**Petrol hedge trimmer: product brief**

**Who and why**
- Gardeners and estate crews cutting long hedges far from a socket.
- They cut the top flat and both sides upright, for hours at a time.

**What it must do**
- Cut leaves and green stems up to 15 mm, on sweeps in both directions.
- Trim a 2 m hedge face in four passes: at least 530 mm of teeth.
- Give at least 0.6 kW.
- Run and be held naturally with the cutter flat, or upright on either side.
- Hold at least 500 ml of fuel.
- Let the user cover the cutting edge nearest to him when only the other is needed.

**Safety**
- ISO 10517, hand-held hedge trimmers.
- Cutter stands still at idle; the throttle can't be opened by accident.
- Front hand at least 120 mm from any moving tooth.
- No sparks from the exhaust; hot parts out of reach.

**Limits**
- Fits a van locker: 1,250 mm long, 260 mm high.
- Dry mass 5.5 kg at most.
- Front handle takes 150 N, lifting or pushing along the machine; rear handle takes a 100 N lift.
- Started by hand, with pulls up to 200 N.

**Environment and service**
- Rain, sap, dust and leaf litter.
- Greased with a common hand gun (DIN 71412 head).

**Business**
- 30,000 a year.
- Factory cost 95 euros at most, for a shop price near 280 euros.
- Processes and suppliers are open.

# The design

**What the brief turns into**

- Power: at 7,500 rpm and an assumed mean pressure of 2 bar, 600 W / (125 rev/s × 2 bar) = 24 cc of two-stroke.
- Jam: the clutch is taken to slip at about 4 N·m, and everything behind it must survive that.
- Hands: 150 N at the front, 100 N at the rear, 200 N on the starter rope.

**Design decisions**

1. **A two-stroke that runs on its side.** A four-stroke needs an oil sump that works in three positions, plus valve gear, and mass is tight. Bore 34 and stroke 28 give 25.4 cc. Oil in the fuel, a diaphragm carburettor and a weighted fuel pick-up work in any position.

2. **Engine upright on a flat gear case.** Lying behind the case, the engine would need bevel gears and put up to 157 mm of height into the length, where 1,250 - 1,127 leaves 123 mm. Upright, the crank drives straight down through the clutch into a spur pinion.

3. **Tank behind the engine.** On top, even 500 ml over the starter's 154 × 114 mm oval would add 36 mm to a height of 233 mm, over 260. Behind, it fills the space ahead of the rear handle.

4. **Two moving blades.** One blade of about 0.3 kg against a fixed comb would shake the hands with 0.3 × 0.009 × 154² = 64 N. Two blades moving oppositely nearly cancel this. Ten teeth drive 51, so 7,500 rpm becomes 1,470. Two eccentrics, 180 degrees apart with 9 mm throw, move each blade 18 mm. The relative travel of 36 mm exceeds the 34 mm pitch, so the edges pass fully.

5. **Teeth sized by the stem.** The gap is 20 mm at the root. At one end of the stroke the blades' teeth lie over those of the fixed guard comb, 1 mm out of line with each other, leaving 19 mm for a 15 mm stem. At the other end the comb's teeth split the gaps, so thick stems enter once per gear turn. Eighteen teeth a side give 17 × 34 + 14 = 592 mm, so four passes over 2 m overlap by about 120 mm. Both edges are toothed.

6. **A blade stack that can be bolted tight.** Hardened spacers 4.2 mm high stand in slots of two 2 mm blades. The bolts clamp the spacers and the blades keep 0.2 mm of play. Each slot is 30 mm long: 8 for the spacer, 18 for the stroke and 2 spare at each end. A fixed comb stands 8 mm past the teeth, and a PVC strip pushes onto its tips to cover one edge.

7. **Plain blade rods, for cost.** Forged rods on needle bearings would run cooler, but 60,000 a year are cheaper blanked from 3 mm C45, hardened and run in grease. A jam at mid-stroke on one blade gives 4 × 5.1 / 0.009 = 2.3 kN, or 95 MPa in the 4 mm walls of the large eye. Towards the stroke's ends the same torque pushes harder, so rods and pins must still be worked out for a jam there before release, and the gear teeth, whose load doesn't rise there, for the clutch's 4 N·m. Cost also puts the clutch housing on the gear case casting, which saves a casting and a joint.

8. **Still blades at idle.** Two sintered shoes are held in by one spring and swing out to a 54 mm drum. Engagement is estimated at 4,250 rpm against a 3,000 rpm idle.

9. **Cooling and exhaust inside the hand's reach.** Ten vanes on the flywheel blow air through a shroud over nine fins. The muffler has two chambers and a screw-in arrestor with 0.5 mm mesh. An aluminium sheet, also the exhaust gasket, keeps its heat off the fins. A nylon guard stands about 10 mm off its sides.

10. **Three hand positions, one throttle.** A fixed rear handle would twist the wrist on upright cuts. This one turns 90 degrees each way on a 28 mm collar and latches in three notches. A steel link blocks the latch while the throttle is open, and the trigger while the latch is out. A palm lockout blocks the trigger until the handle is gripped. The front loop can be held at its top or sides.

11. **Front handle on a steel bracket.** A 150 N push at the grip puts 150 N × 154 mm = 23 N·m into the 4 mm S355 foot: 177 MPa at the front bolt, half of yield. At 3 mm it would be about 314 MPa.

**How the pieces are made**

- *Die-cast A380:* gear case, cover, crankcases, cylinder, flywheel, pawl carrier. They need draft, and 0.5 mm of stock on machined joints. The cylinder bore is plated with nickel and silicon carbide. The piston is cast in A356.
- *Forged, machined and hardened 16MnCr5:* crank halves, connecting rod, gear. The pinion is turned and hobbed.
- *Blanked steel:* blades, rods and pawls in C45; bars, comb, bracket and link in zinc-plated S355.
- *Drawn DC01:* clutch drum and muffler shells, with generous radii and holes pierced after drawing.
- *Sintered steel:* clutch carrier, shoes, pole shoes, pressed to outline with few levels.
- *Injection moulded:* glass-filled nylon for the starter, rear handle, controls, shroud and muffler guard; glass-filled polypropylene for the front loop, hand guard and air box. Walls are mostly 2.5 mm. Steel sleeves take the screws' squeeze in the filter base, muffler guard and rear mount.
- *Others:* headed blade pins, spacers and clutch bolts, blow-moulded HDPE tank, moulded phenolic insulator and nitrile blade seals, extruded PVC edge guard, die-cut gaskets and foam.
- *Bought:* bearings, shaft seals, needle cages, rings, carburettor, coil, plug, recoil cassette, arrestor, switch, fuel cap, DIN 71412 nipple and fasteners.

**Order of assembly**

1. Press the crank halves together round the connecting rod. Close the crankcase on them, then press in the shaft seals from outside.
2. Fit piston, cylinder and clutch.
3. Fit pinion and drum to the gear case. Rivet the pins into the blades and bolt up the cutter.
4. Lay one wear plate, seal and rod, then gear and cutter, in the inverted case. Bolt on the bracket, add the second rod, gasket, wear plate and seal, grease and close the cover.
5. Screw on the engine, then flywheel, pawls, coil, intake, muffler, shroud and starter.
6. Fit muffler guard, tank and rear mount. Close the rear shells round the controls.
7. Fit hand guard and front loop, then push on the edge guard.

**Check against the brief**

- 15 mm stems: they enter at one end of the stroke, where the gap is 19 mm; cutting force to be tested.
- Toothed length: met, 592 mm on each blade, and still 558 mm without the rearmost teeth.
- Power: to be tested; the assumed 2 bar would give 0.64 kW, and the program's 0.95 N·m (0.75 kW) needs about 2.35 bar.
- Flat and upright work: handle positions met, at 0 and 90 degrees each way; running on its side to be tested.
- Fuel: met, about 610 ml (8,700 mm² inside × 70 mm).
- Covered edge: met at the tooth tips; **missed** above and below, where the gaps stay open. The PVC strip must become a channel that covers the teeth on both faces, back to the bars.
- ISO 10517, still cutter at idle, sparks and guard temperature: to be tested.
- Hot parts out of reach: **missed** at the outlet. The arrestor ends 1.2 mm inside a 34 mm opening, so a fingertip can touch it. The guard must rise round the opening as a collar, so that a hand laid across it can't touch the arrestor, with its nylon clear of the exhaust jet; the collar's depth is to be tested. **Missed** under the shroud too: it is open below, 38 mm above the gear case, so fingers can reach the cylinder's fins at 180 °C. A slotted floor must close it and still let the cooling air out.
- Accidental throttle: met in layout; the lockout overlaps the trigger's stop edge by 2.4 mm.
- Front hand: **missed**. The top bar is 158 mm from the nearest tooth, but low on the loop's sides it is about 87 mm. The hand guard covers only part of that path. Leaving off the rearmost teeth (592 - 34 = 558 mm remain) and setting the loop back must bring every grip to 120 mm; hand room at the muffler guard has to be worked out.
- Length and height: met, about 1,130 mm (1,140 with the rear handle turned) and 233 mm.
- Dry mass: **missed**, estimated at 5.83 kg. Fins, crank webs, comb, muffler baffle and guard carry the excess. Leaving off the rearmost teeth saves only about 13 g (4 × 200 mm² × 2 mm of steel). The comb and both bars must be aluminium, with a hardened strip on the upper bar as on the lower: 5.83 - (0.66 + 0.23) × (1 - 2.7 / 7.85) = 5.25 kg, or 5.39 kg with that strip (0.05 kg) and the PVC channel's added walls (58 × 1.6 × 654 mm, 0.09 kg). That is only 2% under the limit, without the muffler guard's collar, the shroud's floor or any rubber mounts, so it must be weighed; stiffness, wear and clamping under the bolts to be tested.
- Front handle: bracket at 177 MPa; plastic loop and the case's nose to be tested.
- Rear handle: 100 N × 105 mm, with the handle turned, gives about 8 MPa in the collar, taken as one tube; shells and latch to be tested.
- Starter pull: about 24 MPa in the pulley post; to be tested.
- Rain, sap, dust and leaf litter: to be tested, the litter in the vents and round the muffler. Grease gun: met, by the DIN 71412 nipple on the gear case.
- Cost: not costed, so the 95 euros aren't shown; parts, assembly and tools spread over 30,000 a year must be priced before release. The plain rods, cast-on clutch housing and rigid handles serve it.

Two more trade-offs remain. The handles have no vibration mounts, so vibration must be measured; if it is too high for hours of work, both handles need rubber mounts. The edge guard covers one side only, and there is no transport sheath. A sheath over both edges must come with the machine.

The model that follows has none of these changes yet. All of them hold up its release, the rubber mounts only if the measurement calls for them.

design.py (build123d, millimetres) builds the pieces and their assembly, and ends with product, the parts list, where each made piece names the folder of its shop programs. Part 1 of 4:

FILE: design.py
"""Petrol hedge trimmer: 25.4 cc two-stroke, centrifugal clutch, 5.1:1 gear, 600 mm double-sided cutter."""
from functools import cache
from math import acos, atan2, copysign, cos, degrees, hypot, pi, radians, sin, tan
from typing import NamedTuple

from build123d import *


ADD, CUT, KEEP = Mode.ADD, Mode.SUBTRACT, Mode.INTERSECT
CENTRE = [(0, 0)]
UP, DOWN, BACK = (0, 0, 1), (0, 0, -1), (1, 0, 0)


def pair(*points):
    """Each point and its mirror image across the X axis."""
    return [(x, side * y) for x, y in points for side in (1, -1)]


def mirrored(*half):
    """The corners of an outline that is symmetric about the X axis."""
    return [*half, *((x, -y, *r) for x, y, *r in reversed(half))]


def rect(x0, x1, y0, y1, *r):
    return [(x0, y0, *r), (x1, y0, *r), (x1, y1, *r), (x0, y1, *r)]


def turned(points, angle, to=(0, 0)):
    """Points turned about the origin, then carried to a place."""
    c, s = cos(radians(angle)), sin(radians(angle))
    return [(to[0] + x * c - y * s, to[1] + x * s + y * c, *r) for x, y, *r in points]


# Heights count from the plane between the blades, lengths from the crankshaft.
FLOOR = 27
GASKET, STOCK, DRAFT, WALL, LEAD_IN = 0.5, 0.5, 1.5, 2.5, 2.2
SPLIT = GASKET / 2
RAW = SPLIT - STOCK  # joint faces as cast
CLEAR, TIGHT, DOWEL_SLIP = 5.5, 0.004, 4.03  # hole for M5; an inner ring's grip, on the radius; a dowel's looser hole
SLIP_D, LIMITER, LIMITER_HOLE = 7.99, (5.3, 8, WALL), 7.92  # journals that slide into a 608; the steel sleeve that takes a screw's squeeze off plastic
B608, B6000, B6001 = (8, 22, 7), (10, 26, 8), (12, 28, 8)  # ISO 15 bore, outside, width; 608 and 6000 sealed, clearance C3; 6001 open, C4
CLUTCH_SPRING, PAWL_SPRING, HANDLE_SPRING, TRIGGER_SPRING = (1.6, 8), (0.3, 4.4), (0.7, 8), (1, 8)  # wire, outside

# Gear and blade drive
MODULE, PINION_TEETH, GEAR_TEETH, SHIFT, BACKLASH = 1.25, 10, 51, 0.4, 0.06
GEAR_X = -MODULE * (PINION_TEETH + GEAR_TEETH) / 2
GEAR_HALF, THROW, ECCENTRIC_D, ECCENTRIC_TOP, GEAR_BORE = 4, 9, 32, 7.4, 7.96
BLADE_ROD_L, BLADE_ROD_T, BLADE_ROD_Z, ROD_PLAY = 53, 3, 4.2, 0.08
PIN_D, PIN_STUB, PIN_HOLE, PIN_SINK = 8, 10.04, 10, 0.8
PIN_X = GEAR_X - BLADE_ROD_L  # at mid stroke
CEILING, PLATE_T, BEARING_Z, END_FLOAT = 8.3, 0.5, 8.5, 0.3
DRUM_Z, DRUM_D, DRUM_T, DRUM_H, DRUM_BEND, DRUM_FLATS = 20, 54, 1.5, 20, 4, 6
DRUM_SPACER, PINION_STEP = (10.1, 14.5, DRUM_Z - BEARING_Z - B6000[2]), DRUM_Z - 0.3  # the nut clamps drum, spacer and inner ring

# Cutter
PITCH, TEETH, COMB_TEETH, FIRST_TOOTH = 34, 18, 19, -850
BLADE_T, SPINE, TOOTH_TIP, TOOTH_SPACE, TIP_W, BEVEL = 2, 11, 31, 20, 6, 45
SPACER_D, SPACER_BORE, SPACER_H = 8, 5.2, 2 * BLADE_T + 0.2
SLOT_W, SLOT_L = SPACER_D + 0.2, SPACER_D + 2 * THROW + 4
BAR_W, UPPER_BAR_T, LOWER_BAR_T, COMB_T, COMB_TIP = 16, 4, 2.5, 2, TOOTH_TIP + 8
BAR_TOP, BAR_BOTTOM = SPACER_H / 2 + UPPER_BAR_T, -SPACER_H / 2 - PLATE_T - LOWER_BAR_T
BAR_ENDS, EDGE_GUARD_ENDS = (-858, -128), (-859, -205)
COMB_BOLTS = [(FIRST_TOOTH + PITCH * (1 + 5 * k), 0) for k in range(4)]
NOSE_BOLTS = [(-159, 0), (-142, 0)]  # the blades' last slot stays in front of the seals' inner lips
BOLTS = COMB_BOLTS + NOSE_BOLTS
JAW = [(-33.5, 1.5), (-34.5, 0.8), (-35, 0.8), (-35.6, 1.3), (-41.4, 1.3), (-41.4, 0.5), (-39.2, 0.5)]  # lip, throat and stop rib, from the comb's middle
EDGE_GUARD = [(-43, -4), (-41.4, -4), (-41.4, 4.6), (-33.5, 4.6), *((y, BAR_TOP + COMB_T / 2 - z) for y, z in mirrored(*JAW)),
              (-33.5, 9.6), (-43, 9.6)]  # the lips stand 0.4 closer than the comb is thick

# Gear case
CASE_FRONT, CASE_REAR, CASE_TOP, CASE_WALL, COVER_DEPTH, BOSS_TOP = -127, 58, 11.3, 4, 22, 19
CASE = mirrored((CASE_FRONT, 20, 6), (-74, 20, 8), (-54.5, 39.5, 39.5), (14, 39.5, 30), (32, 26, 8), (CASE_REAR, 26, 6))
PARTITION = rect(14.5, 19, -33.8, 33.8)  # shuts the grease room
NOSE_END, TAIL_END, TAIL_HALF, TAIL_TOP = -196, 106, 8, 16
BAR_JAWS, JAW_HALF = [(-182, -174), (-140, -132)], BAR_W / 2 + 0.08  # they hold the upper bar in line
WIPER_X, WIPER_L, WIPER_SEAT, WIPER_LIP, WIPER_SQUEEZE = -119, 8, 7.1, 0.9, 0.3  # the seals at the blades' way out
COVER_SCREWS, COVER_SEAT = pair((-116, 22), (GEAR_X, 43), (50, 19)), 10
CASE_DOWELS, NIPPLE = [(-84, -21), (30, 21)], (-52, -24)
BELL_TOP, PILOT_D, ENGINE_SCREWS = 49, 62, pair((-20, 32), (20, 32))
TAIL_BOLTS, TAIL_SEAT, GUARD_SCREWS, GUARD_Z = [(69, 8), (99, 8)], TAIL_HALF + WALL, pair((-189, 11)), 17

# Engine; heights count from the cylinder's axis
ENGINE_Z, BORE, STROKE, CONROD_L = 82, 34, 28, 52
CRANK_R, CRANK_PIN_D, CRANK_PIN_HOLE, WEB_D, WEB_IN, WEB_OUT, CHAMBER = STROKE / 2, 10, 9.96, 48, 5, 16.5, 17.5
CRANK_COLLAR = CHAMBER - END_FLOAT / 2
BIG_END, SMALL_END, CONROD_T, PISTON_PIN_D, CROWN, SKIRT = 14, 11, 9.6, 8, 16, 13
PISTON_D, LAND_D, RING_GROOVES, GROOVE_W, GROOVE_D, CLIP_X, CLIP_D = BORE - 0.1, BORE - 0.25, (8.4, 11.6), 1.6, 30.8, 14.1, 9
PEG_D, PEG_L, PEG_SUNK, PEG_ANGLES = 2, 4, 0.75, (225, 315)  # the pegs keep the rings' gaps out of the ports
DECK, DECK_TOP, SEAL_D, SEAL_Z, SEAL_W = 31, 30, 22, 26, 5
CRANKCASE_SCREWS, CRANKCASE_DOWELS, CYLINDER_SCREWS = pair((-6, 30), (26, 16)), pair((10, 29)), pair((24, 17.5), (-24, 17.5))
LOWER_FACE, FLANGE_T, TRAY_Z, TRAY_FLOOR, TRAY_RIM = ENGINE_Z - BELL_TOP, 4, 37, 40, 46.5
CYLINDER_FOOT, BORE_DEPTH, PLUG_SEAT, PLATING = 6, 51.2, 66.5, 0.04  # from the cylinder's base
INTAKE_Z, EXHAUST_Z, TRANSFER_TOP, PORT_FACE, PORT_SCREWS = 16, 27.5, 28, 31, pair((0, 13.5))
PORT, PORT_PAD, TRANSFERS = rect(-4.5, 4.5, -7, 7, 3), rect(-7, 7, -18.5, 18.5, 2), rect(-22.8, 22.8, -7.2, 7.2, 3)
FINS, FIN_X, FIN_Y = [15 + 6 * k for k in range(9)], 32, 30
CLUTCH_Z, CARRIER_T, CARRIER_HUB = -32.5, 8, 2
SHOE_PIVOT, SHOE_T, SHOE_SWING, SHOULDER_D, SHOULDER_L, SHOE_EDGE, HOOK_Y = 18, 10, 2.2, 8, 10.5, 13.5, 15.7  # the spring's hooks bear at HOOK_Y
FLYWHEEL_Z, FLYWHEEL_D, HUB_L, FAN_Z, VANES, KEY_Z, KEY_W, KEY_L, KEY_SEAT = 42, 80, 18, 16, 10, 48, 3, 8, 3.6
TAPER, TAPER_Z, M8_WASHER, M8_NUT = 1 / 5, (41, 56), (8.4, 16, 1.6), (8, 13, 6.8)  # the flywheel's seat
MAGNET, POLE_Z, POLE_T, POLE_END, ADVANCE = rect(-36, -26, -5, 5), 6, 6, 22, 28  # the magnet meets the coil so many degrees before the top
POLE_SCREW = turned([(-33, 0)], -180 / VANES)[0]
POLE_SCREWS = pair(POLE_SCREW, (-POLE_SCREW[0], POLE_SCREW[1]))
PAWL_FLOOR, PAWL_PIVOT, PAWL_T, PAWL_SWING, PAWL_SPRING_Y, PAWL_SPRING_L = 20.6, (-11, 15), 3, 20, -8, 9
COIL_SCREWS, COIL_Z, SHROUD_SCREWS = pair((-48, 27)), 48, [(-39, -36), (-101.5, 0)]
AIR_WINDOW = mirrored((-34, 20, 4), (-56, 20, 3), (-60, 31, 3), (-72, 29, 8), (-89, 14, 8))  # over the fins, from the foot to the head
FAN_COVER, FAN_COVER_T, FAN_EYE, VANE_H = mirrored((43.8, 43.8, 43.5), (-36, 43.8, 25), (-73, 28, 12), (-84, 12, 12)), 1.5, 56, 15
LEAD_NOTCHES = [(rect(-85, -80, -3, 3), 8), (rect(-58, -53, -39, -31), 5.5)]

# Starter: rows of the housing are height, front, rear, half width
DOME = [(0, -96, 58, 57), (9.5, -95.5, 57.5, 56.5), (19, -94.5, 56.5, 55.5), (28.5, -91, 54.5, 53.5), (38, -82, 51.5, 50.5),
        (47.5, -68, 47, 46), (57, -52, 41, 40.5), (66.5, -38, 34, 34), (76, -27, 26, 26)]
DOME_TOP, STARTER_SCREWS, STARTER_SEAT = DOME[-1][0], pair((-68, 40), (28, 44)), 4
VENTS, VENT_W, VENT_Z = [-50 + 8 * k for k in range(9)], 4, (8, 28)
ROPE_ANGLE, ROPE_OFFSET, ROPE_Z, ROPE_FACE, EYELET_D, ROPE_PULL = -60, 24, 60, 38, 7, 700
PULLEY_Z, PULLEY_D, PULLEY_CORE, POST_D, CASSETTE_Z, CASSETTE_D, ROOF = ROPE_Z - 5, 56, 32, 10, 66, 44, 72
PULLEY_H = ROOF - PULLEY_Z - 0.3

# Intake, exhaust, tank
INSULATOR_L, INSULATOR_FLANGE, CARB_L, CARB_SCREWS = 15, 6.5, 26, [(-15.5, 0), (15.5, 0)]
INSULATOR_EDGE = 10.5  # two diameters of phenolic round the flange's screws
FILTER, FILTER_AT, FILTER_RIM, FOAM_T, FILTER_TOP = rect(-38, 38, -33, 33, 16), (10.5, 11), 16.5, 8, 26
MUFFLER, MUFFLER_T, MUFFLER_H, MUFFLER_LIP, OUTLET = rect(-26, 26, -25, 25, 12), 0.8, 15, 5.5, (13, 0)
MUFFLER_L = 2 * MUFFLER_H + MUFFLER_T  # two shells, with the baffle between them
MUFFLER_TUBE, TAIL_PIPE, TAIL_PIPE_Z = (6, 8, MUFFLER_L - 2 * MUFFLER_T), (11, 15, 10), MUFFLER_L - 2
INTAKE_X, EXHAUST_X = -DECK - GASKET - INTAKE_Z, -DECK - GASKET - EXHAUST_Z
MUFFLER_GUARD, MUFFLER_GUARD_Y, MUFFLER_GUARD_H = rect(-44, 44, -43, 50.5, 12), 41, 38.5
GUARD_PADS, GUARD_PAD_Y = [(-31, 41.8), (-68, 41.8)], 58  # on the fan tray
SHROUD, SHROUD_H = [(-108, -37, 10), (-58, -37, 12), (-46, -43, 12), (0, -43, 6), (0, 60, 6), (-108, 60, 6)], 70
TANK_WALL, TANK_Z, TANK_CROWN, LUG_T, LUG_EDGE = 2, (41, 118), 600, 4, 9.3
TANK_WASHER, WASHER_ROOM = (6, 10.5, 2.5), 2  # rubber on both sides of each lug
TANK_X = CASE_REAR + WASHER_ROOM + LUG_T / 2
TANK = [(22, -66, 11), (TANK_X, -69, 20), (91, -48, 20), (94, 10, 60), (82, 86, 16), (TANK_X, 97, 16), (18, 93, 12), (18, 48, 11), (39, 26, 14), (39, -26, 14), (22, -44, 11)]
TANK_SCREWS = [(-19, 33), (19, 33), (0, 123.8)]
NECK, NECK_D, NECK_TOP, NECK_LEAD, GROMMET = (TANK_X, 52), 32, 138, 4, (39, -54)
HOSE_D, HOSES, CAP_SEAL, SEAL_SEAT = 4.5, pair((0, 2.7)), (22, NECK_D + 0.8, 2), NECK_TOP + 1.65

# Front handle and hand guard
LOOP = [(38, 0, 20), (91, -53, 17), (91, 128, 68), (-91, 128, 68), (-91, -53, 17), (-38, 0, 20)]
LOOP_R, LEAN, SADDLE, SADDLE_H = 12, 13, rect(-32, 32, -13, 13, 5), 14
LOOP_SCREWS, SADDLE_BOLTS = [(0, 128), (-91, 52), (91, 52), (-91, 0), (91, 0), (-74, -29), (74, -29)], [(-20, 0), (20, 0)]
BRACKET_T, BRACKET_BEND, BRACKET_X, BRACKET_LEG, BRACKET_BOLT = 4, 4, -168, 34, 22
SCOOP = [(-150, GUARD_Z), (-202, GUARD_Z, 18), (-232, 44, 90), (-290, 116), (-150, 116)]
GUARD, GUARD_T, GUARD_RIBS = mirrored((-257, 60, 34), (-205, 63, 40), (-179, 52, 6)), 3, (-42, -21, 0, 21, 42)

# Rear handle: X runs along the swivel's axis, Y up, Z to the near side
SWIVEL, SWIVEL_TILT = (116, 16), 17
HANDLE = [(1, -35, 9), (147, -31, 18), (171, 56, 16), (88, 93, 3), (85, 116, 10), (36, 141, 10), (1, 29, 30)]
WINDOW = [(31, -10, 6), (134, -10, 12), (143, 29, 20), (45, 80, 9), (31, 22, 30)]
HANDLE_HALF, MOUNT_HALF, EDGE_R, BARREL_R = 16, 18, 7, 24
COLLAR_R, COLLAR_L, INDEX_R, INDEX_T, SWIVEL_LUG = 14, 15, 20.5, 4, 3
HANDLE_SCREWS, MOUNT_SCREWS, SCREW_SEAT = [(22, 52), (157, 47), (118, -20.5), (14, -27.5), (39, 118.5)], [(-18, -24.8)], 4
GRIP_ANGLE, TRIGGER_AT, LOCKOUT_AT, SWITCH_AT = -27, (45, 108), (75, 105), (59, 129.3)
LEVER_HALF, TRIGGER_SWING, LOCKOUT_SWING, LOCKOUT_SPRING, SPRING_L = 5, 20, -8, (50, -5), 28.5
CABLE_EYE, CABLE_STOP, TRIGGER_BACK = (-6.5, -40), (31.5, 65.5), (19.5, -37.5)  # the trigger draws 14 of wire
CABLE_ANGLE, CABLE_BEND = 12, 19  # how the sleeve leaves its seat, and the radius of its bends
LINK_PIN, LINK_GUIDE, LINK_Z, LINK_T, TRIGGER_TAIL, TRIGGER_SPRING_L = (-11.5, -1), (23.9, -2), 5.4, 2, -3.5, 19
TRIGGER = [(-15, 1.7, 2), (-15, TRIGGER_TAIL, 0.5), (-5, TRIGGER_TAIL, 1), (-5, -34, 2), (-10.3, -37, 3), (-10.3, -43.8, 3.5), (-3, -43.8, 3.5), (0, -35, 1.5), (10, -51, 60),
           (24, -65, 4), (37, -59.5, 40), *turned([(30, 0, 1.5), (0, 0, 2)], GRIP_ANGLE, TRIGGER_BACK), (23.5, -24.5, 1), (19.2, -22.3), (14, -26.6, 20), (6.5, -28.8, 1), (3.5, 2.7, 3)]
LOCKOUT = [(-14, 2.2, 1), (-14, -2.2, 1), (-4.5, -2.2, 1), (-3, -21.7), (1.5, -21.7), (-0.3, -14, 3), (0.5, -5, 2), (62, -5, 1.5), (62, 7.5, 4), (18, 0.5, 20), (2, 2.2, 3)]
LATCH_HALF, LATCH_Y, LATCH_PEGS, LATCH_TRAVEL, LATCH_END, LATCH_PLAY, LATCH_LEAD = 2.2, -22, (33, 76), 5.5, 81, 0.12, 0.4
LATCH = [(COLLAR_L, -15.2, 1), (COLLAR_L, -20.3, 1), (20, -20.3, 0.5), (20, -29, 1), (LATCH_END, -29, 1), (LATCH_END, -14, 1), (58, -14, 1), (58, -6), (38, -6), (38, -15.2, 1)]
LATCH_KNOB, LATCH_LUG = rect(35, 62, -8.5, 14, 6), rect(20, 23.8, -28, -21.3, 0.5)


def on_handle(points):
    """Points given along the machine and up, as the rear handle sees them."""
    return turned([(x - SWIVEL[0], z - SWIVEL[1], *r) for x, z, *r in points], -SWIVEL_TILT)


MOUNT = [*on_handle([(CASE_REAR + 1, 20, 7.5), (CASE_REAR + 1, -22, 8)]), (-30, -35, 30), (-1, -35, 8), (-1, 29, 8)]


# Features, each added to the part that is being built

def outline(corners, inset=0.0):
    """A flat face through corners (x, y) or (x, y, radius), drawn in by inset."""
    points, bends, edges = [Vector(c[0], c[1]) for c in corners], [], []
    sense = copysign(1, sum(a.cross(b).Z for a, b in zip(points, points[1:] + points)))
    for before, point, after, corner in zip(points[-1:] + points, points, points[1:] + points, corners):
        u, v = (point - before).normalized(), (after - point).normalized()
        half, left = atan2(u.cross(v).Z, u.dot(v)) / 2, Vector(-(u + v).Y, (u + v).X).normalized()
        point += left * (sense * inset / cos(half))
        r = max(corner[2] - sense * copysign(1, half) * inset, 0.3) if corner[2:] else 0
        bends.append((point - u * r * tan(abs(half)), point + left * copysign(r / cos(half) - r, half), point + v * r * tan(abs(half))))
    for bend, following in zip(bends, bends[1:] + bends):
        if (bend[2] - bend[0]).length > 1e-6:
            edges.append(Edge.make_three_point_arc(*bend))
        if (following[0] - bend[2]).length > 1e-6:
            edges.append(Edge.make_line(bend[2], following[0]))
    return Face(Wire(edges))


def pad(corners, z0, z1, draft=0.0, inset=0.0, on=Plane.XY, mode=ADD):
    """Extrudes an outline from z0 to z1; it narrows by the draft on its way."""
    start = on.offset(z0) * outline(corners, inset)
    if draft:
        loft([start, on.offset(z1) * outline(corners, inset + abs(z1 - z0) * tan(radians(draft)))], ruled=True, mode=mode)
    else:
        extrude(start, z1 - z0, dir=on.z_dir, mode=mode)


def pocket(corners, z0, z1, draft=0.0, inset=0.0, on=Plane.XY):
    pad(corners, z0, z1, draft, inset, on, CUT)


def spin(profile, points=CENTRE, on=Plane.XY, mode=ADD):
    """Revolves corners (radius, z) about the upright through each point."""
    solid = Solid.revolve(Plane.XZ * outline(profile), 360, Axis.Z)
    add([on * Pos(x, y) * solid for x, y in points], mode=mode)


def boss(points, d, z0, z1, draft=0.0, on=Plane.XY, mode=ADD):
    spin([(0, z0), (d / 2, z0), (d / 2 - abs(z1 - z0) * tan(radians(draft)), z1), (0, z1)], points, on, mode)


def bore(points, d, z0, z1, draft=0.0, on=Plane.XY):
    boss(points, d, z0, z1, draft, on, CUT)


class Drilled(NamedTuple):
    """Holes that go into the plane against its normal. pitch: tapped so deep; ream: a fit."""
    on: Plane
    points: list
    d: float
    depth: float
    pitch: float = 0
    ream: bool = False

    @property
    def drill(self):
        return round(self.d - (self.pitch or 0.2 * self.ream), 1)

    @property
    def drill_depth(self):
        return self.depth + (2 * self.pitch or 1.0 * self.ream)


def drill(holes):
    for h in holes:
        r, low = h.drill / 2, -h.drill_depth
        step = [(h.d / 2, -h.depth), (r, -h.depth)] if h.pitch or h.ream else []
        spin([(0, 0), (h.d / 2, 0), *step, (r, low), (0, low - r * tan(radians(31)))], h.points, h.on, CUT)


def core(holes):
    """Tapered leads, cast where the drill will follow."""
    for h in holes:
        bore(h.points, h.drill - 0.3, STOCK, -min(h.drill_depth, 3 * h.drill), 1.5, h.on)


def above(z, side=1):
    """The level z on the upper (1) or lower (-1) side of a piece, for holes that go in toward the middle plane."""
    return Plane((0, 0, side * z), (1, 0, 0), (0, 0, side))


def below(z):
    """A face that looks down; its Y runs against the piece's."""
    return Plane((0, 0, z), (1, 0, 0), (0, 0, -1))


def flipped(points):
    return [(x, -y) for x, y in points]


def plate(corners, thickness, holes=(), d=CLEAR):
    with BuildPart() as part:
        pad(corners, 0, thickness)
        if holes:
            bore(holes, d, 0, thickness)
    return part.part


def make_ring(inside, outside, height):
    with BuildPart() as part:
        spin(rect(inside / 2, outside / 2, 0, height))
    return part.part


def make_spring(wire, outside, length):
    return make_ring(outside - 2 * wire, outside, length)

def involute(teeth, shift):
    """Teeth of 20 degrees, the first on +X."""
    pitch_r, inv = MODULE * teeth / 2, lambda a: tan(a) - a
    base, root, tip = pitch_r * cos(radians(20)), pitch_r + MODULE * (shift - 1.25), pitch_r + MODULE * (shift + 1)
    thick = MODULE * (pi / 2 + 2 * shift * tan(radians(20))) - BACKLASH
    half = lambda r: thick / (2 * pitch_r) + inv(radians(20)) - inv(acos(min(base / r, 1)))
    radii, edges = [root + (tip - root) * k / 5 for k in range(6)], []
    for a in (2 * pi * k / teeth for k in range(teeth)):
        at = lambda r, t: Vector(r * cos(a + t), r * sin(a + t))
        rise, fall = [at(r, -half(r)) for r in radii], [at(r, half(r)) for r in radii[::-1]]
        edges += [Edge.make_spline(rise), Edge.make_three_point_arc(rise[-1], at(tip, 0), fall[0]), Edge.make_spline(fall),
                  Edge.make_three_point_arc(fall[-1], at(root, pi / teeth), at(root, 2 * pi / teeth - half(root)))]
    return Face(Wire(edges))


# Cutter

def blade_teeth(side):
    """Tooth places from the drive pin. The blades' teeth lie half a pitch apart at mid stroke, and cover each other at both ends."""
    return [FIRST_TOOTH - PIN_X + side * PITCH / 4 + PITCH * (k + 0.5) for k in range(TEETH)]


def blade_edges(side):
    """The cutting edge along +Y, from the root to the tip."""
    root = (PITCH - TOOTH_SPACE) / 2
    return [p for x in blade_teeth(side)[::-1] for p in ((x + root, SPINE), (x + TIP_W / 2, TOOTH_TIP), (x - TIP_W / 2, TOOTH_TIP), (x - root, SPINE))]


def blade_outline(side):
    return mirrored((10, SPINE, 5), *blade_edges(side)[:-1], (blade_teeth(side)[0] - TOOTH_SPACE / 2, SPINE - 3, 3))


BLADE_SLOTS = [(x - PIN_X, 0) for x, _ in BOLTS]


def blade_gaps(side):
    edge = blade_edges(side)
    return [[(a[0], a[1] * s), (b[0], b[1] * s), (c[0], c[1] * s), (d[0], d[1] * s)]
            for a, b, c, d in zip(edge[2::4], edge[3::4], edge[4::4], edge[5::4]) for s in (1, -1)]


def blade_blank(side):
    with BuildPart() as part:
        pad(blade_outline(side), 0, BLADE_T)
        with BuildSketch():
            with Locations(BLADE_SLOTS):
                SlotOverall(SLOT_L, SLOT_W)
            Circle(PIN_HOLE / 2)
        extrude(amount=BLADE_T, mode=CUT)
    return part.part


def make_blade(side):
    with BuildPart() as part:
        add(blade_blank(side))
        run = BLADE_T / tan(radians(BEVEL))
        add([Solid.make_loft([outline(g).outer_wire(), Pos(Z=BLADE_T) * outline(g, -run).outer_wire()], True) for g in blade_gaps(side)], mode=CUT)
        bore(CENTRE, PIN_HOLE + 2 * PIN_SINK, 0, PIN_SINK, 45)  # countersink for the pin's rim
    return part.part


PIN_RIM = [(4.2, 0.1), (PIN_STUB / 2 + PIN_SINK - 0.1, 0.1), (PIN_STUB / 2, PIN_SINK)]  # riveted over, just under the blade's sliding face
BLADE_PIN = [(0, 1), (3.3, 1), *PIN_RIM, (PIN_STUB / 2, BLADE_T), (7.5, BLADE_T), (7.5, BLADE_ROD_Z - 0.1),
             (PIN_D / 2, BLADE_ROD_Z - 0.1), (PIN_D / 2, 7), (PIN_D / 2 - 0.3, 7.3), (0, 7.3)]


def make_turned(profile):
    with BuildPart() as part:
        spin(profile)
    return part.part


BAR = rect(*BAR_ENDS, -BAR_W / 2, BAR_W / 2, 4)
COMB_SIDE = [p for k in range(COMB_TEETH) for x in [FIRST_TOOTH + PITCH * k] for p in ((x - 6, 7, 2), (x - 2.5, COMB_TIP, 2), (x + 2.5, COMB_TIP, 2), (x + 6, 7, 2))]
COMB = mirrored((BAR_ENDS[0] - 4, 7, 2), *COMB_SIDE, (COMB_SIDE[-1][0] + 8, 7, 3))


def make_edge_guard():
    with BuildPart() as part:
        pad(EDGE_GUARD, *EDGE_GUARD_ENDS, on=Plane.YZ)
    return part.part


# Gearbox

def gear_shell(s, top, lug_d, lug_top):
    """What case (s = 1) and cover (s = -1) share: the grease room, the blades' way out, the seal's pocket and the gear's bearing boss."""
    pad(CASE, s * RAW, s * top, DRAFT)
    if top > CASE_TOP:
        pocket(CASE, s * top, s * CASE_TOP, 2, 3)
    boss(COVER_SCREWS, lug_d, s * RAW, s * lug_top, DRAFT)
    boss(CASE_DOWELS, 9.5, s * RAW, s * CASE_TOP, DRAFT)
    pocket(CASE, s * RAW, s * CEILING, 2, CASE_WALL)
    boss(COVER_SCREWS, lug_d - 1, s * CEILING, s * RAW, DRAFT)
    boss(CASE_DOWELS, 8.8, s * CEILING, s * RAW, DRAFT)
    pad(PARTITION, s * CEILING, s * RAW, 2)
    pad(rect(CASE_FRONT + 2, WIPER_X + WIPER_L / 2 + 1, -17, 17), s * CEILING, s * WIPER_SEAT)
    pad(rect(WIPER_X + WIPER_L / 2, WIPER_X + WIPER_L / 2 + 3, -17, 17), s * CEILING, s * 3, 2)
    pocket(rect(CASE_FRONT - 1, CASE_FRONT + 5, -SPINE - 0.5, SPINE + 0.5), s * RAW, s * (BLADE_T + 0.4))
    boss([(GEAR_X, 0)], B608[1] + 8, s * (CEILING + 1), s * BOSS_TOP, DRAFT)


def seat(size):
    """The bore for a bearing; it still grips when the aluminium is hot, and is warmed for fitting."""
    return size[1] - (0.03 if size == B6001 else 0.018)


def lead_in(points, d, s, z):
    """A cone, cast at the mouth of a seat; it stays as a chamfer once the seat is bored."""
    bore(points, d + 1.4, s * z, s * (z + LEAD_IN), 30)


def bearing_core(points, size, s, relief):
    bore(points, size[1] - 2 * STOCK, s * CEILING, s * (BEARING_Z + size[2] - STOCK), DRAFT)
    bore(points, size[1] - 7, s * CEILING, s * relief, 2)
    lead_in(points, size[1], s, CEILING)


@cache
def gear_case_casting():
    with BuildPart() as part:
        for x, y in ENGINE_SCREWS:
            pad(turned([(-5.5, -5.2), (5.4, -5.2, 5), (5.4, 5.2, 5), (-5.5, 5.2)], degrees(atan2(y, x)), (x, y)), RAW, BELL_TOP + STOCK, 0.6)
        for y, z in TANK_SCREWS[:2]:
            pad(rect(CASE_REAR - 14.5, CASE_REAR + 0.25, y - 5, y + 5, 2), RAW, z + 6, 0.6)
        gear_shell(1, CASE_TOP, 11.5, 16)
        spin([(30.2, CASE_TOP - 1), (34, CASE_TOP - 1), (33.4, BELL_TOP + STOCK), (30.8, BELL_TOP + STOCK)])  # clutch housing, cast on
        boss(CENTRE, B6000[1] + 8, CEILING + 1, BOSS_TOP, DRAFT)
        boss([NIPPLE], 12, CEILING + 1, 16, DRAFT)
        pad(rect(NOSE_END, CASE_FRONT + 2, -17.5, 17.5, 3), RAW, CASE_TOP, DRAFT)
        pocket(rect(NOSE_END - 2, CASE_FRONT, -13, 13), RAW, BAR_TOP, 2)
        for x0, x1 in BAR_JAWS:
            for s in (1, -1):
                pad(rect(x0, x1, s * (JAW_HALF - STOCK), s * 14), BAR_TOP, BLADE_T + 0.4, 2)
        pocket(rect(CASE_FRONT - 1, CASE_FRONT + 5, -SPINE - 0.5, SPINE + 0.5), RAW, BLADE_T + 0.4)
        boss(GUARD_SCREWS, 11, CASE_TOP - 1, GUARD_Z, DRAFT)
        pad(rect(CASE_REAR - 3.5, TAIL_END, -TAIL_HALF - 0.8, TAIL_HALF + 0.8, 2), RAW, TAIL_TOP, DRAFT)
        (front, _), (rear, _) = TAIL_BOLTS
        for x0, x1 in ((CASE_REAR + 1, front + 4), (front + 7, rear - 7), (rear - 4, TAIL_END - 3)):  # a rib beside each bolt takes its squeeze
            pocket(rect(x0, x1, -4.5, 4.5, 1.5), RAW, TAIL_TOP - 3.5, 2.5)
        bearing_core([(GEAR_X, 0)], B608, 1, 16.2)
        bearing_core(CENTRE, B6000, 1, BOSS_TOP)
        core(CASE_JOINT_HOLES[1:3] + CASE_TOP_HOLES)
        bore(ENGINE_SCREWS, 5.5, RAW, 27, DRAFT)
        bore(COVER_SCREWS[4:], 3.9, RAW, 19, 1)
        bore(GUARD_SCREWS, 3.9, GUARD_Z, BAR_TOP + 2, DRAFT)
    return part.part


CASE_JOINT_HOLES = [Drilled(below(SPLIT), flipped(CASE_DOWELS), 4, 5.5, ream=True), Drilled(below(SPLIT), COVER_SCREWS[:4], 5, 17.5, 0.8),
                    Drilled(below(SPLIT), COVER_SCREWS[4:], 5, 11.5, 0.8), Drilled(below(BAR_TOP), NOSE_BOLTS, CLEAR, 6)]
CASE_TOP_HOLES = [Drilled(above(BELL_TOP), ENGINE_SCREWS, 5, 13.5, 0.8)]
CASE_JIG_HOLES = [Drilled(above(GUARD_Z), GUARD_SCREWS, 5, 12.5, 0.8), Drilled(above(16), [NIPPLE], 6, 9.7, 1),
                  Drilled(Plane.XZ.offset(TAIL_HALF), TAIL_BOLTS, CLEAR, 2 * TAIL_HALF + 1), Drilled(Plane.YZ.offset(CASE_REAR), TANK_SCREWS[:2], 5, 9.5, 0.8)]
EVERYWHERE = rect(-300, 300, -300, 300)


def make_gear_case():
    with BuildPart() as part:
        add(gear_case_casting())
        pocket(EVERYWHERE, RAW, SPLIT)
        pocket(EVERYWHERE, BELL_TOP, BELL_TOP + STOCK)
        bore([(GEAR_X, 0)], seat(B608), CEILING, BEARING_Z + B608[2])
        bore(CENTRE, seat(B6000), CEILING, BEARING_Z + B6000[2])
        bore(CENTRE, PILOT_D, BELL_TOP - 4, BELL_TOP)
        pocket(rect(BAR_JAWS[0][0], BAR_JAWS[1][1], -JAW_HALF, JAW_HALF), 0, BAR_TOP)
        for s in (1, -1):
            pocket(rect(CASE_REAR + 1, TAIL_END + 9, s * TAIL_HALF, s * (TAIL_HALF + 7), 3), 0, TAIL_TOP + 0.5)
        drill(CASE_JOINT_HOLES + CASE_TOP_HOLES + CASE_JIG_HOLES)
    return part.part


@cache
def gear_cover_casting():
    with BuildPart() as part:
        gear_shell(-1, COVER_DEPTH, 15, COVER_DEPTH)
        bore(COVER_SCREWS, 10, -COVER_DEPTH, -COVER_SEAT, 2)
        bore(COVER_SCREWS, CLEAR + 0.6, -COVER_SEAT, -RAW, DRAFT)
        spin([(26.5, -CASE_TOP + 1), (30.5, -CASE_TOP + 1), (30, -FLOOR), (27.2, -FLOOR)], [(GEAR_X - 1, 0)])  # foot
        boss(CENTRE, B608[1] + 8, -CEILING - 1, -BOSS_TOP, DRAFT)
        bearing_core([(GEAR_X, 0), (0, 0)], B608, -1, 16.2)
    return part.part


COVER_HOLES = [Drilled(above(-SPLIT), CASE_DOWELS, DOWEL_SLIP, 5.5, ream=True)]


def make_gear_cover():
    with BuildPart() as part:
        add(gear_cover_casting())
        pocket(EVERYWHERE, -RAW, -SPLIT)
        bore([(GEAR_X, 0), (0, 0)], seat(B608), -CEILING, -BEARING_Z - B608[2])
        drill(COVER_HOLES)
    return part.part


def make_cover_gasket():
    with BuildPart() as part:
        pad(CASE, 0, GASKET)
        pocket(CASE, 0, GASKET, inset=CASE_WALL)
        pad(PARTITION, 0, GASKET)
        boss(COVER_SCREWS, 13, 0, GASKET)
        boss(CASE_DOWELS, 11, 0, GASKET)
        bore(COVER_SCREWS, CLEAR, 0, GASKET)
        bore(CASE_DOWELS, 4.2, 0, GASKET)
        pocket(rect(CASE_FRONT - 1, CASE_FRONT + 5, -SPINE - 0.5, SPINE + 0.5), 0, GASKET)
    return part.part


WEAR_PLATE = rect(-73.5, 19, -15.5, 15.5, 4)
BLADE_ROD = mirrored((20, 20, 20), (-8.5, 20, 20), (-22.5, 6, 10), (-41, 6, 8), (-48, 8.5, 8), (-BLADE_ROD_L - 8.5, 8.5, 8.5))


def make_blade_seal():
    """Two lips wipe a blade's face and edges: one keeps the grease in, the other sap and rain out. Its ends press on the other seal's."""
    half = WIPER_L / 2 - 0.1
    with BuildPart() as part:
        pad(rect(-half, half, -15.6, 15.6, 2), -WIPER_SQUEEZE, WIPER_SEAT)
        pocket(rect(-half, half, -SPINE - WALL, SPINE + WALL, 2), -WIPER_SQUEEZE, WIPER_SEAT - WALL, 5, WIPER_LIP)
        pocket(rect(-WIPER_L, WIPER_L, WIPER_SQUEEZE - SPINE, SPINE - WIPER_SQUEEZE), -WIPER_SQUEEZE, BLADE_T - WIPER_SQUEEZE)
    return part.part


def make_wear_plate():
    return plate(WEAR_PLATE, PLATE_T, CENTRE, 8.6)


def make_blade_rod():
    with BuildPart() as part:
        pad(BLADE_ROD, 0, BLADE_ROD_T)
        Hole((ECCENTRIC_D + ROD_PLAY) / 2)
        with Locations((-BLADE_ROD_L, 0)):
            Hole((PIN_D + ROD_PLAY) / 2)
    return part.part


GEAR_HOLES = [Drilled(above(ECCENTRIC_TOP), [(15, 0), (-15, 0), (0, 22), (0, -22)], 11, 16)]


def make_gear():
    with BuildPart() as part:
        extrude(involute(GEAR_TEETH, -SHIFT), GEAR_HALF, both=True)
        for s in (1, -1):
            boss([(s * THROW, 0)], ECCENTRIC_D, s * GEAR_HALF, s * ECCENTRIC_TOP)
        Hole(GEAR_BORE / 2)
        drill(GEAR_HOLES)
    return part.part


PINION_R, PINION_FACE = MODULE * (PINION_TEETH / 2 + 1 + SHIFT), (-6, BEARING_Z)
PINION = [(0, -15.3), (3.5, -15.3), (SLIP_D / 2, -14.8), (SLIP_D / 2, END_FLOAT - BEARING_Z), (5.1, END_FLOAT - BEARING_Z), (5.1, PINION_FACE[0]), (PINION_R, PINION_FACE[0]), (PINION_R, BEARING_Z - 1),
          (PINION_R - 1, BEARING_Z), (5 + TIGHT, BEARING_Z), (5 + TIGHT, PINION_STEP - 0.3), (4.7, PINION_STEP), (4, PINION_STEP), (4, 28.3), (3.3, 29), (0, 29)]


def make_pinion():
    with BuildPart() as gaps:
        boss(CENTRE, 20, *PINION_FACE)
        extrude(involute(PINION_TEETH, SHIFT), 10, both=True, mode=CUT)
    with BuildPart() as part:
        spin(PINION)
        add(gaps.part, mode=CUT)
        for s in (1, -1):
            pocket(rect(-6, 6, s * DRUM_FLATS / 2, s * 6), PINION_STEP, 30)
    return part.part


# Clutch

def drum_cup(inset, top=DRUM_H):
    r = DRUM_D / 2 + DRUM_T - inset
    return [(0, inset), (r, inset, DRUM_BEND + DRUM_T - inset), (r, top), (0, top)]


def make_drum():
    with BuildPart() as part:
        spin(drum_cup(0))
        spin(drum_cup(DRUM_T), mode=CUT)
        with BuildSketch():
            Circle(4.03)
            Rectangle(10, DRUM_FLATS + 0.06, mode=KEEP)
        extrude(amount=DRUM_T, mode=CUT)
    return part.part


CARRIER = mirrored((-SHOE_PIVOT - 6.5, 6, 6), (0, 12, 14), (SHOE_PIVOT + 6.5, 6, 6))
CARRIER_HOLES = [Drilled(above(CARRIER_T + CARRIER_HUB), CENTRE, 8, 12, 1), Drilled(above(CARRIER_T), [(SHOE_PIVOT, 0), (-SHOE_PIVOT, 0)], 6, 10, 1)]


def carrier_compact():
    with BuildPart() as part:
        pad(CARRIER, 0, CARRIER_T)
        boss(CENTRE, 16, CARRIER_T, CARRIER_T + CARRIER_HUB, 10)
    return part.part


def machined(blank, holes):
    with BuildPart() as part:
        add(blank)
        drill(holes)
    return part.part


HOOK_WEB = rect(-5, 5, 5, SHOE_EDGE + 8, 2)


def make_shoe():
    """Its face lies fully on the drum once it has swung out; at rest its toe sits on the other shoe's eye."""
    with BuildPart() as part:
        with BuildSketch():
            Circle(DRUM_D / 2 - 0.4)
            with Locations(turned([(-SHOE_PIVOT, 0)], SHOE_SWING, (SHOE_PIVOT, 0))):
                Circle(DRUM_D / 2, mode=KEEP)
            add(outline([(30, 0), (30, 30), (-30, 30), (-30, 6.5), (-7, 6.5, 2), (-5, SHOE_EDGE), (5, SHOE_EDGE), (7, 7, 2), (SHOE_PIVOT - 5, 0)]), mode=KEEP)
            with Locations((SHOE_PIVOT, 0)):
                Circle(6.5)
                Circle((SHOULDER_D + 0.1) / 2, mode=CUT)
            with Locations((0, HOOK_Y + 1.5)):
                Circle(1.5, mode=CUT)
        extrude(amount=SHOE_T / 2, both=True)
        for s in (1, -1):
            pocket(HOOK_WEB, s * SHOE_T / 2, s * 1.5)
    return part.part


BOLT_FLATS, BOLT_HEAD = 10, 3.5
CLUTCH_BOLT = [(0, -SHOULDER_L - 7.5), (2.4, -SHOULDER_L - 7.5), (3, -SHOULDER_L - 6.9), (3, -SHOULDER_L), (SHOULDER_D / 2, -SHOULDER_L), (SHOULDER_D / 2, 0), (0, 0)]


def hexagon(flats, z0, z1, on=Plane.XY, mode=ADD, draft=0.0):
    pad([turned([(flats / 3 ** 0.5, 0)], 60 * k)[0] for k in range(6)], z0, z1, draft, on=on, mode=mode)


def make_clutch_bolt():
    with BuildPart() as part:
        spin(CLUTCH_BOLT)
        hexagon(BOLT_FLATS, 0, BOLT_HEAD)
    return part.part


# Engine

def crankcase_half(s, face):
    """Crank chamber, cylinder deck and bearing hub, from the joint to the outer face."""
    boss(CENTRE, 60, s * face, s * RAW, 1)
    pad(rect(-DECK - 1.2, -16, -22.3, 22.3, 1.5), s * face, s * RAW, 1)
    boss(CRANKCASE_SCREWS, 10.8, s * face, s * RAW, 0.7)
    boss(CRANKCASE_DOWELS, 9, s * face, s * RAW, 0.8)


def crankcase_coring(s, face):
    with BuildPart() as part:
        boss(CENTRE, 53, s * (face + 4), s * (CHAMBER + 3), 1.5)
        pad(rect(-15.5, 40, -40, 40), s * (face + 4), s * CHAMBER, 1.5, mode=KEEP)
        pad(rect(2.5 - DECK, -10, -13.2, 13.2, 5), s * (face + 4), s * (CHAMBER + 3), 1)
        pocket(rect(-DECK, -12, -10, 10), s * CHAMBER, s * 25.5, 2)
        bore(CENTRE, 36, s * CHAMBER, s * (face + 4), 1.5)
        boss(CRANKCASE_SCREWS, 5.3, s * (face + 4), s * 16, 1.2)
    return part.part


def crankcase_rooms(s, face):
    bore(CENTRE, 52, s * RAW, s * CHAMBER, DRAFT)
    pocket(rect(-40, -10, -18.5, 18.5), s * RAW, s * CHAMBER, DRAFT)
    pocket(rect(-40, -19, -7.5, 7.5, 2), s * (CHAMBER - 1), s * 23, 2)  # feeds the transfer channel
    bore(CENTRE, B6001[1] - 2 * STOCK, s * CHAMBER, s * (CHAMBER + B6001[2] - STOCK), DRAFT)
    bore(CENTRE, SEAL_D - 2 * STOCK, s * CHAMBER, s * (face + 1), 1)  # open to the outside: a sleeve reaches the bearing's inner ring, and the seal goes in last
    lead_in(CENTRE, B6001[1], s, CHAMBER)
    lead_in(CENTRE, SEAL_D, -s, -face)
    add(crankcase_coring(s, face), mode=CUT)


LOWER_FLANGE = mirrored((-DECK, 20, 3), (-25.5, 39.5, 6), (24.5, 39.5, 6), (36, 12, 14))


@cache
def lower_crankcase_casting():
    with BuildPart() as part:
        crankcase_half(-1, LOWER_FACE + STOCK)
        pad(LOWER_FLANGE, -LOWER_FACE - STOCK, FLANGE_T - LOWER_FACE, DRAFT)
        spin([(27, -LOWER_FACE), (PILOT_D / 2 + STOCK, -LOWER_FACE), (PILOT_D / 2 + STOCK - 0.1, -LOWER_FACE - 3), (27.2, -LOWER_FACE - 3)])
        crankcase_rooms(-1, LOWER_FACE + STOCK)
        core(LOWER_HOLES[1:])
        bore(ENGINE_SCREWS, CLEAR + 0.3, FLANGE_T - LOWER_FACE, -LOWER_FACE - STOCK, 2)
    return part.part


def dome_row(z, front, rear, half):
    return Plane(((front + rear) / 2, 0, z)) * Face(Wire([Edge.make_ellipse((rear - front) / 2, half)]))


def tray_row(z, inset):
    _, front, rear, half = DOME[0]
    return dome_row(z, front + inset, rear - inset, half - inset)

@cache
def upper_crankcase_casting():
    with BuildPart() as part:
        loft([tray_row(TRAY_Z, 0.05), tray_row(TRAY_RIM, 0.35)])  # fan tray
        loft([tray_row(TRAY_FLOOR, 3.4), tray_row(TRAY_RIM, 3)], mode=CUT)
        crankcase_half(1, TRAY_Z)
        boss(STARTER_SCREWS, 13, TRAY_Z, TRAY_RIM, DRAFT)
        boss(COIL_SCREWS, 11, TRAY_Z, COIL_Z, DRAFT)
        pad(rect(CASE_REAR - 14, CASE_REAR + 0.7, -4.9, 4.9, 1.5), TRAY_Z, TRAY_RIM, 1)
        for x, _ in GUARD_PADS:
            pad(rect(x - 5, x + 5, 43, GUARD_PAD_Y + STOCK, 1), TRAY_Z, TRAY_RIM, 1)
        pad(rect(SHROUD_SCREWS[1][0] - 5, DOME[0][1] + 3, -5, 5, 2), TRAY_Z, TRAY_FLOOR, DRAFT)
        core(TRAY_HOLES[:2])
        bore(ENGINE_SCREWS, 6.5, TRAY_FLOOR, TRAY_Z, 2)  # for the key
        pocket(AIR_WINDOW, TRAY_FLOOR, TRAY_Z, 2)
        bore(SHROUD_SCREWS, 4, TRAY_Z, TRAY_FLOOR)
        crankcase_rooms(1, TRAY_FLOOR)
    return part.part


def deck_holes(s):
    return [Drilled(Plane((-DECK, 0, 0), (0, 0, 1), (-1, 0, 0)), [p for p in CYLINDER_SCREWS if s * p[0] > 0], 5, 11, 0.8)]


LOWER_HOLES = [Drilled(above(-SPLIT), CRANKCASE_DOWELS, 4, 5.5, ream=True), Drilled(above(-SPLIT), CRANKCASE_SCREWS, 5, 11.5, 0.8)]
UPPER_HOLES = [Drilled(below(SPLIT), CRANKCASE_DOWELS, DOWEL_SLIP, 5.5, ream=True), Drilled(below(SPLIT), CRANKCASE_SCREWS, CLEAR, TRAY_FLOOR + 1)]
PULSE_HOLE = Drilled(Plane.XZ.offset(22.2), [(-23, -11)], 3, 5, ream=True)  # drives the carburettor's pump
TRAY_HOLES = [*(Drilled(above(z), points, 5, z - TRAY_Z + 1.6, 0.8) for z, points in ((TRAY_RIM, STARTER_SCREWS), (COIL_Z, COIL_SCREWS))),
              Drilled(Plane.YZ.offset(CASE_REAR), [(0, TANK_SCREWS[2][1] - ENGINE_Z)], 5, 9.5, 0.8),
              Drilled(Plane((0, GUARD_PAD_Y, 0), (1, 0, 0), (0, 1, 0)), flipped(GUARD_PADS), 5, 9.8, 0.8)]


def make_crankcase(s):
    with BuildPart() as part:
        add(upper_crankcase_casting() if s > 0 else lower_crankcase_casting())
        pocket(EVERYWHERE, s * RAW, s * SPLIT)
        pocket(rect(-40, -DECK, -35, 35), 0, s * DECK_TOP)
        bore(CENTRE, seat(B6001), s * CHAMBER, s * (CHAMBER + B6001[2]))
        bore(CENTRE, SEAL_D, s * CHAMBER, s * TRAY_FLOOR)
        if s < 0:
            spin(rect(PILOT_D / 2 - 0.02, 60, -LOWER_FACE - 4, -LOWER_FACE), mode=CUT)
        else:
            pocket(rect(CASE_REAR, CASE_REAR + 5, -10, 10), TRAY_Z, TRAY_RIM)
            pocket(rect(-100, 0, GUARD_PAD_Y, GUARD_PAD_Y + 5), TRAY_Z, TRAY_RIM)
        drill(deck_holes(s) + (UPPER_HOLES + TRAY_HOLES if s > 0 else [*LOWER_HOLES, PULSE_HOLE]))
    return part.part


def make_crankcase_gasket():
    with BuildPart() as part:
        boss(CENTRE, 59.5, 0, GASKET)
        pad(rect(-DECK, -16, -22.5, 22.5), 0, GASKET)
        boss(CRANKCASE_SCREWS, 12, 0, GASKET)
        boss(CRANKCASE_DOWELS, 9.5, 0, GASKET)
        bore(CENTRE, 50.4, 0, GASKET)
        pocket(rect(-40, -10, -18.5, 18.5), 0, GASKET)
        bore(CRANKCASE_SCREWS, CLEAR, 0, GASKET)
        bore(CRANKCASE_DOWELS, 4.2, 0, GASKET)
    return part.part


def taper_r(z):
    return B6001[0] / 2 + TIGHT - TAPER / 2 * (z - TAPER_Z[0])


def crank_profile(s):
    """From the web's inner face to the M8 x 1 end: clutch side (s = -1) or flywheel side."""
    r, end = B6001[0] / 2 + TIGHT, TAPER_Z[1] if s > 0 else -CLUTCH_Z
    step = [(r, TAPER_Z[0]), (taper_r(end), end)] if s > 0 else [(r, end - 0.3), (r - 0.3, end)]
    tip = end + (25 if s > 0 else CARRIER_T + CARRIER_HUB)
    return [(0, WEB_IN), (WEB_D / 2, WEB_IN), (WEB_D / 2, WEB_OUT), (8, WEB_OUT), (8, CRANK_COLLAR), (r, CRANK_COLLAR), *step,
            (3.3, end), (3.3, end + 2), (4, end + 2), (4, tip - 0.7), (3.3, tip), (0, tip)]


def web_flanks():
    """The web is forged as a tongue round the pin; its full half outweighs the pin, the big end and half of what goes to and fro."""
    pocket(mirrored((-40, 40), (-0.5, 40), (-0.5, 10.2, 5), (-CRANK_R - 10.2, 10.2, 10.1)), WEB_OUT + 3, WEB_IN - 2, -5)


def make_crank(s):
    with BuildPart() as part:
        spin(crank_profile(s))
        bore([(-CRANK_R, 0)], CRANK_PIN_HOLE, WEB_IN, WEB_OUT)
        web_flanks()
        if s > 0:
            with BuildSketch(Plane.YZ.offset(KEY_SEAT)):  # DIN 6885 keyseat; the key sets the timing, the taper carries the torque
                with Locations((0, KEY_Z)):
                    SlotOverall(KEY_L, KEY_W, rotation=90)
            extrude(amount=3, mode=CUT)
    return part.part


def conrod_forging(stock):
    with BuildPart() as part:
        for s in (1, -1):
            boss(CENTRE, BIG_END + 7, 0, s * (CONROD_T / 2 + stock), 5)
            boss([(-CONROD_L, 0)], SMALL_END + 6, 0, s * (CONROD_T / 2 + stock), 5)
            pad(mirrored((-CONROD_L, 4.5), (0, 6)), 0, s * 2.5, 5)
    return part.part


def make_conrod():
    with BuildPart() as part:
        add(conrod_forging(0))
        Hole(BIG_END / 2)
        with Locations((-CONROD_L, 0)):
            Hole(SMALL_END / 2)
    return part.part


def piston_room():
    bore(CENTRE, 28, -SKIRT - 1.5, CROWN - 3.5, 2)
    for s in (1, -1):
        pad(rect(s * 5.4, s * 14, -7, 7, 1.5), CROWN - 3.5, -7, DRAFT)
    for angle in PEG_ANGLES:
        pad(turned(rect(9.5, 15, -3, 3, 1), angle), CROWN - 3.5, 6, DRAFT)  # keeps the peg's hole blind


PISTON = [(0, -SKIRT), (PISTON_D / 2 - 0.4, -SKIRT), (PISTON_D / 2, 0.4 - SKIRT), (PISTON_D / 2, 6), (LAND_D / 2, 6),
          *(p for z in RING_GROOVES for p in ((LAND_D / 2, z), (GROOVE_D / 2, z), (GROOVE_D / 2, z + GROOVE_W), (LAND_D / 2, z + GROOVE_W))), (LAND_D / 2, CROWN), (0, CROWN)]
PISTON_PIN_HOLE = Drilled(Plane.YZ.offset(BORE / 2), CENTRE, PISTON_PIN_D + 0.03, BORE + 1, ream=True)
PEG_HOLES = [Drilled(Plane((0, 0, z + GROOVE_W / 2), UP, turned([(1, 0, 0)], angle)[0]).offset(BORE / 2), CENTRE, PEG_D - 0.02, PEG_L + PEG_SUNK, ream=True) for z, angle in zip(RING_GROOVES, PEG_ANGLES)]


def make_piston():
    with BuildPart() as part:
        spin(PISTON)
        piston_room()
        drill([PISTON_PIN_HOLE])
        for h in PEG_HOLES:
            spin([(0, 0), (h.d / 2, 0), (h.d / 2, -h.depth), (0, -h.depth - 0.55)], on=h.on, mode=CUT)
        for s in (1, -1):
            bore(CENTRE, CLIP_D, s * CLIP_X, s * (CLIP_X + 1), on=Plane.YZ)
    return part.part


def port_plane(side, z):
    """Looks out of the intake (-1) or exhaust (1) port; its X runs up the bore."""
    return Plane((0, 0, z), (0, 0, 1), (0, side, 0))


PLUG = Plane.XY.offset(PLUG_SEAT)


@cache
def cylinder_outside():
    with BuildPart() as part:
        spin([(0, 0), (21, 0), (21, 53, 3), (9.5, 61), (8.5, PLUG_SEAT + STOCK), (0, PLUG_SEAT + STOCK)])
        for side, port_z in ((-1, INTAKE_Z), (1, EXHAUST_Z)):
            across = port_plane(side, 0)
            pad(rect(-1, CYLINDER_FOOT + 0.9, -29, 29, 1), 0, 24, 1, on=across)
            pad(rect(1, FINS[3], -26, 26, 1), 0, 10.5, DRAFT, on=across)
            pad(PORT_PAD, 0, PORT_FACE + STOCK, 1, -0.4, port_plane(side, port_z))
            for z in FINS:
                pad(rect(z - 1.2, z + 1.2, -FIN_X, FIN_X), 0, FIN_Y, 1, on=across)
    return part.part


@cache
def cylinder_core():
    """Bore with its entry cone for the rings, combustion chamber and the two open transfer channels."""
    r = BORE / 2 - STOCK
    with BuildPart() as part:
        spin([(0, -2), (r + 2.5, -2), (r - 0.15, 5), (r - 1.2, BORE_DEPTH), (9, BORE_DEPTH + 6), (0, BORE_DEPTH + 6)])
        pad(TRANSFERS, -2, TRANSFER_TOP, DRAFT)
        boss(CENTRE, 8, BORE_DEPTH + 5.5, PLUG_SEAT - 2, 2)  # lead for the plug's hole
    return part.part


@cache
def cylinder_casting():
    with BuildPart() as part:
        add(cylinder_outside())
        add(cylinder_core(), mode=CUT)
        for side, z in ((-1, INTAKE_Z), (1, EXHAUST_Z)):
            pocket(PORT, PORT_FACE + STOCK, 5, 1, -0.2, port_plane(side, z))
        core(PORT_HOLES)
    return part.part


FOOT_HOLES = [Drilled(below(0), CYLINDER_SCREWS, CLEAR, 7.5)]
PLUG_HOLE = [Drilled(PLUG, CENTRE, 10, 12, 1)]  # M10 x 1 spark plug
PORT_HOLES = [Drilled(port_plane(side, z).offset(PORT_FACE), PORT_SCREWS, 5, 10.8, 0.8) for side, z in ((-1, INTAKE_Z), (1, EXHAUST_Z))]


def make_cylinder():
    with BuildPart() as part:
        add(cylinder_casting())
        pocket(EVERYWHERE, -2, 0)
        bore(CENTRE, 20, 0, 10, on=PLUG)
        bore(CENTRE, BORE + 2 * PLATING, 0, BORE_DEPTH)  # honed; nickel with silicon carbide brings it to size
        bore(CYLINDER_SCREWS, 9.5, CYLINDER_FOOT, PLUG_SEAT)  # through the fins, for the screws and their key
        for side in (1, -1):
            pocket(EVERYWHERE, PORT_FACE, PORT_FACE + STOCK, on=port_plane(side, 0))
        drill(FOOT_HOLES + PLUG_HOLE + PORT_HOLES)
    return part.part


def make_base_gasket():
    with BuildPart() as part:
        pad(rect(-30, 30, -24, 24, 4), 0, GASKET)
        bore(CENTRE, BORE + 3, 0, GASKET)
        pocket(TRANSFERS, 0, GASKET)
        bore(CYLINDER_SCREWS, CLEAR, 0, GASKET)
    return part.part


HEAT_SHIELD = rect(-26, 40, -33, 33, 5)  # the exhaust's gasket; it also keeps the cooling air on the fins


def make_port_gasket(corners=PORT_PAD):
    with BuildPart() as part:
        add(plate(corners, GASKET, PORT_SCREWS))
        pocket(PORT, 0, GASKET)
    return part.part
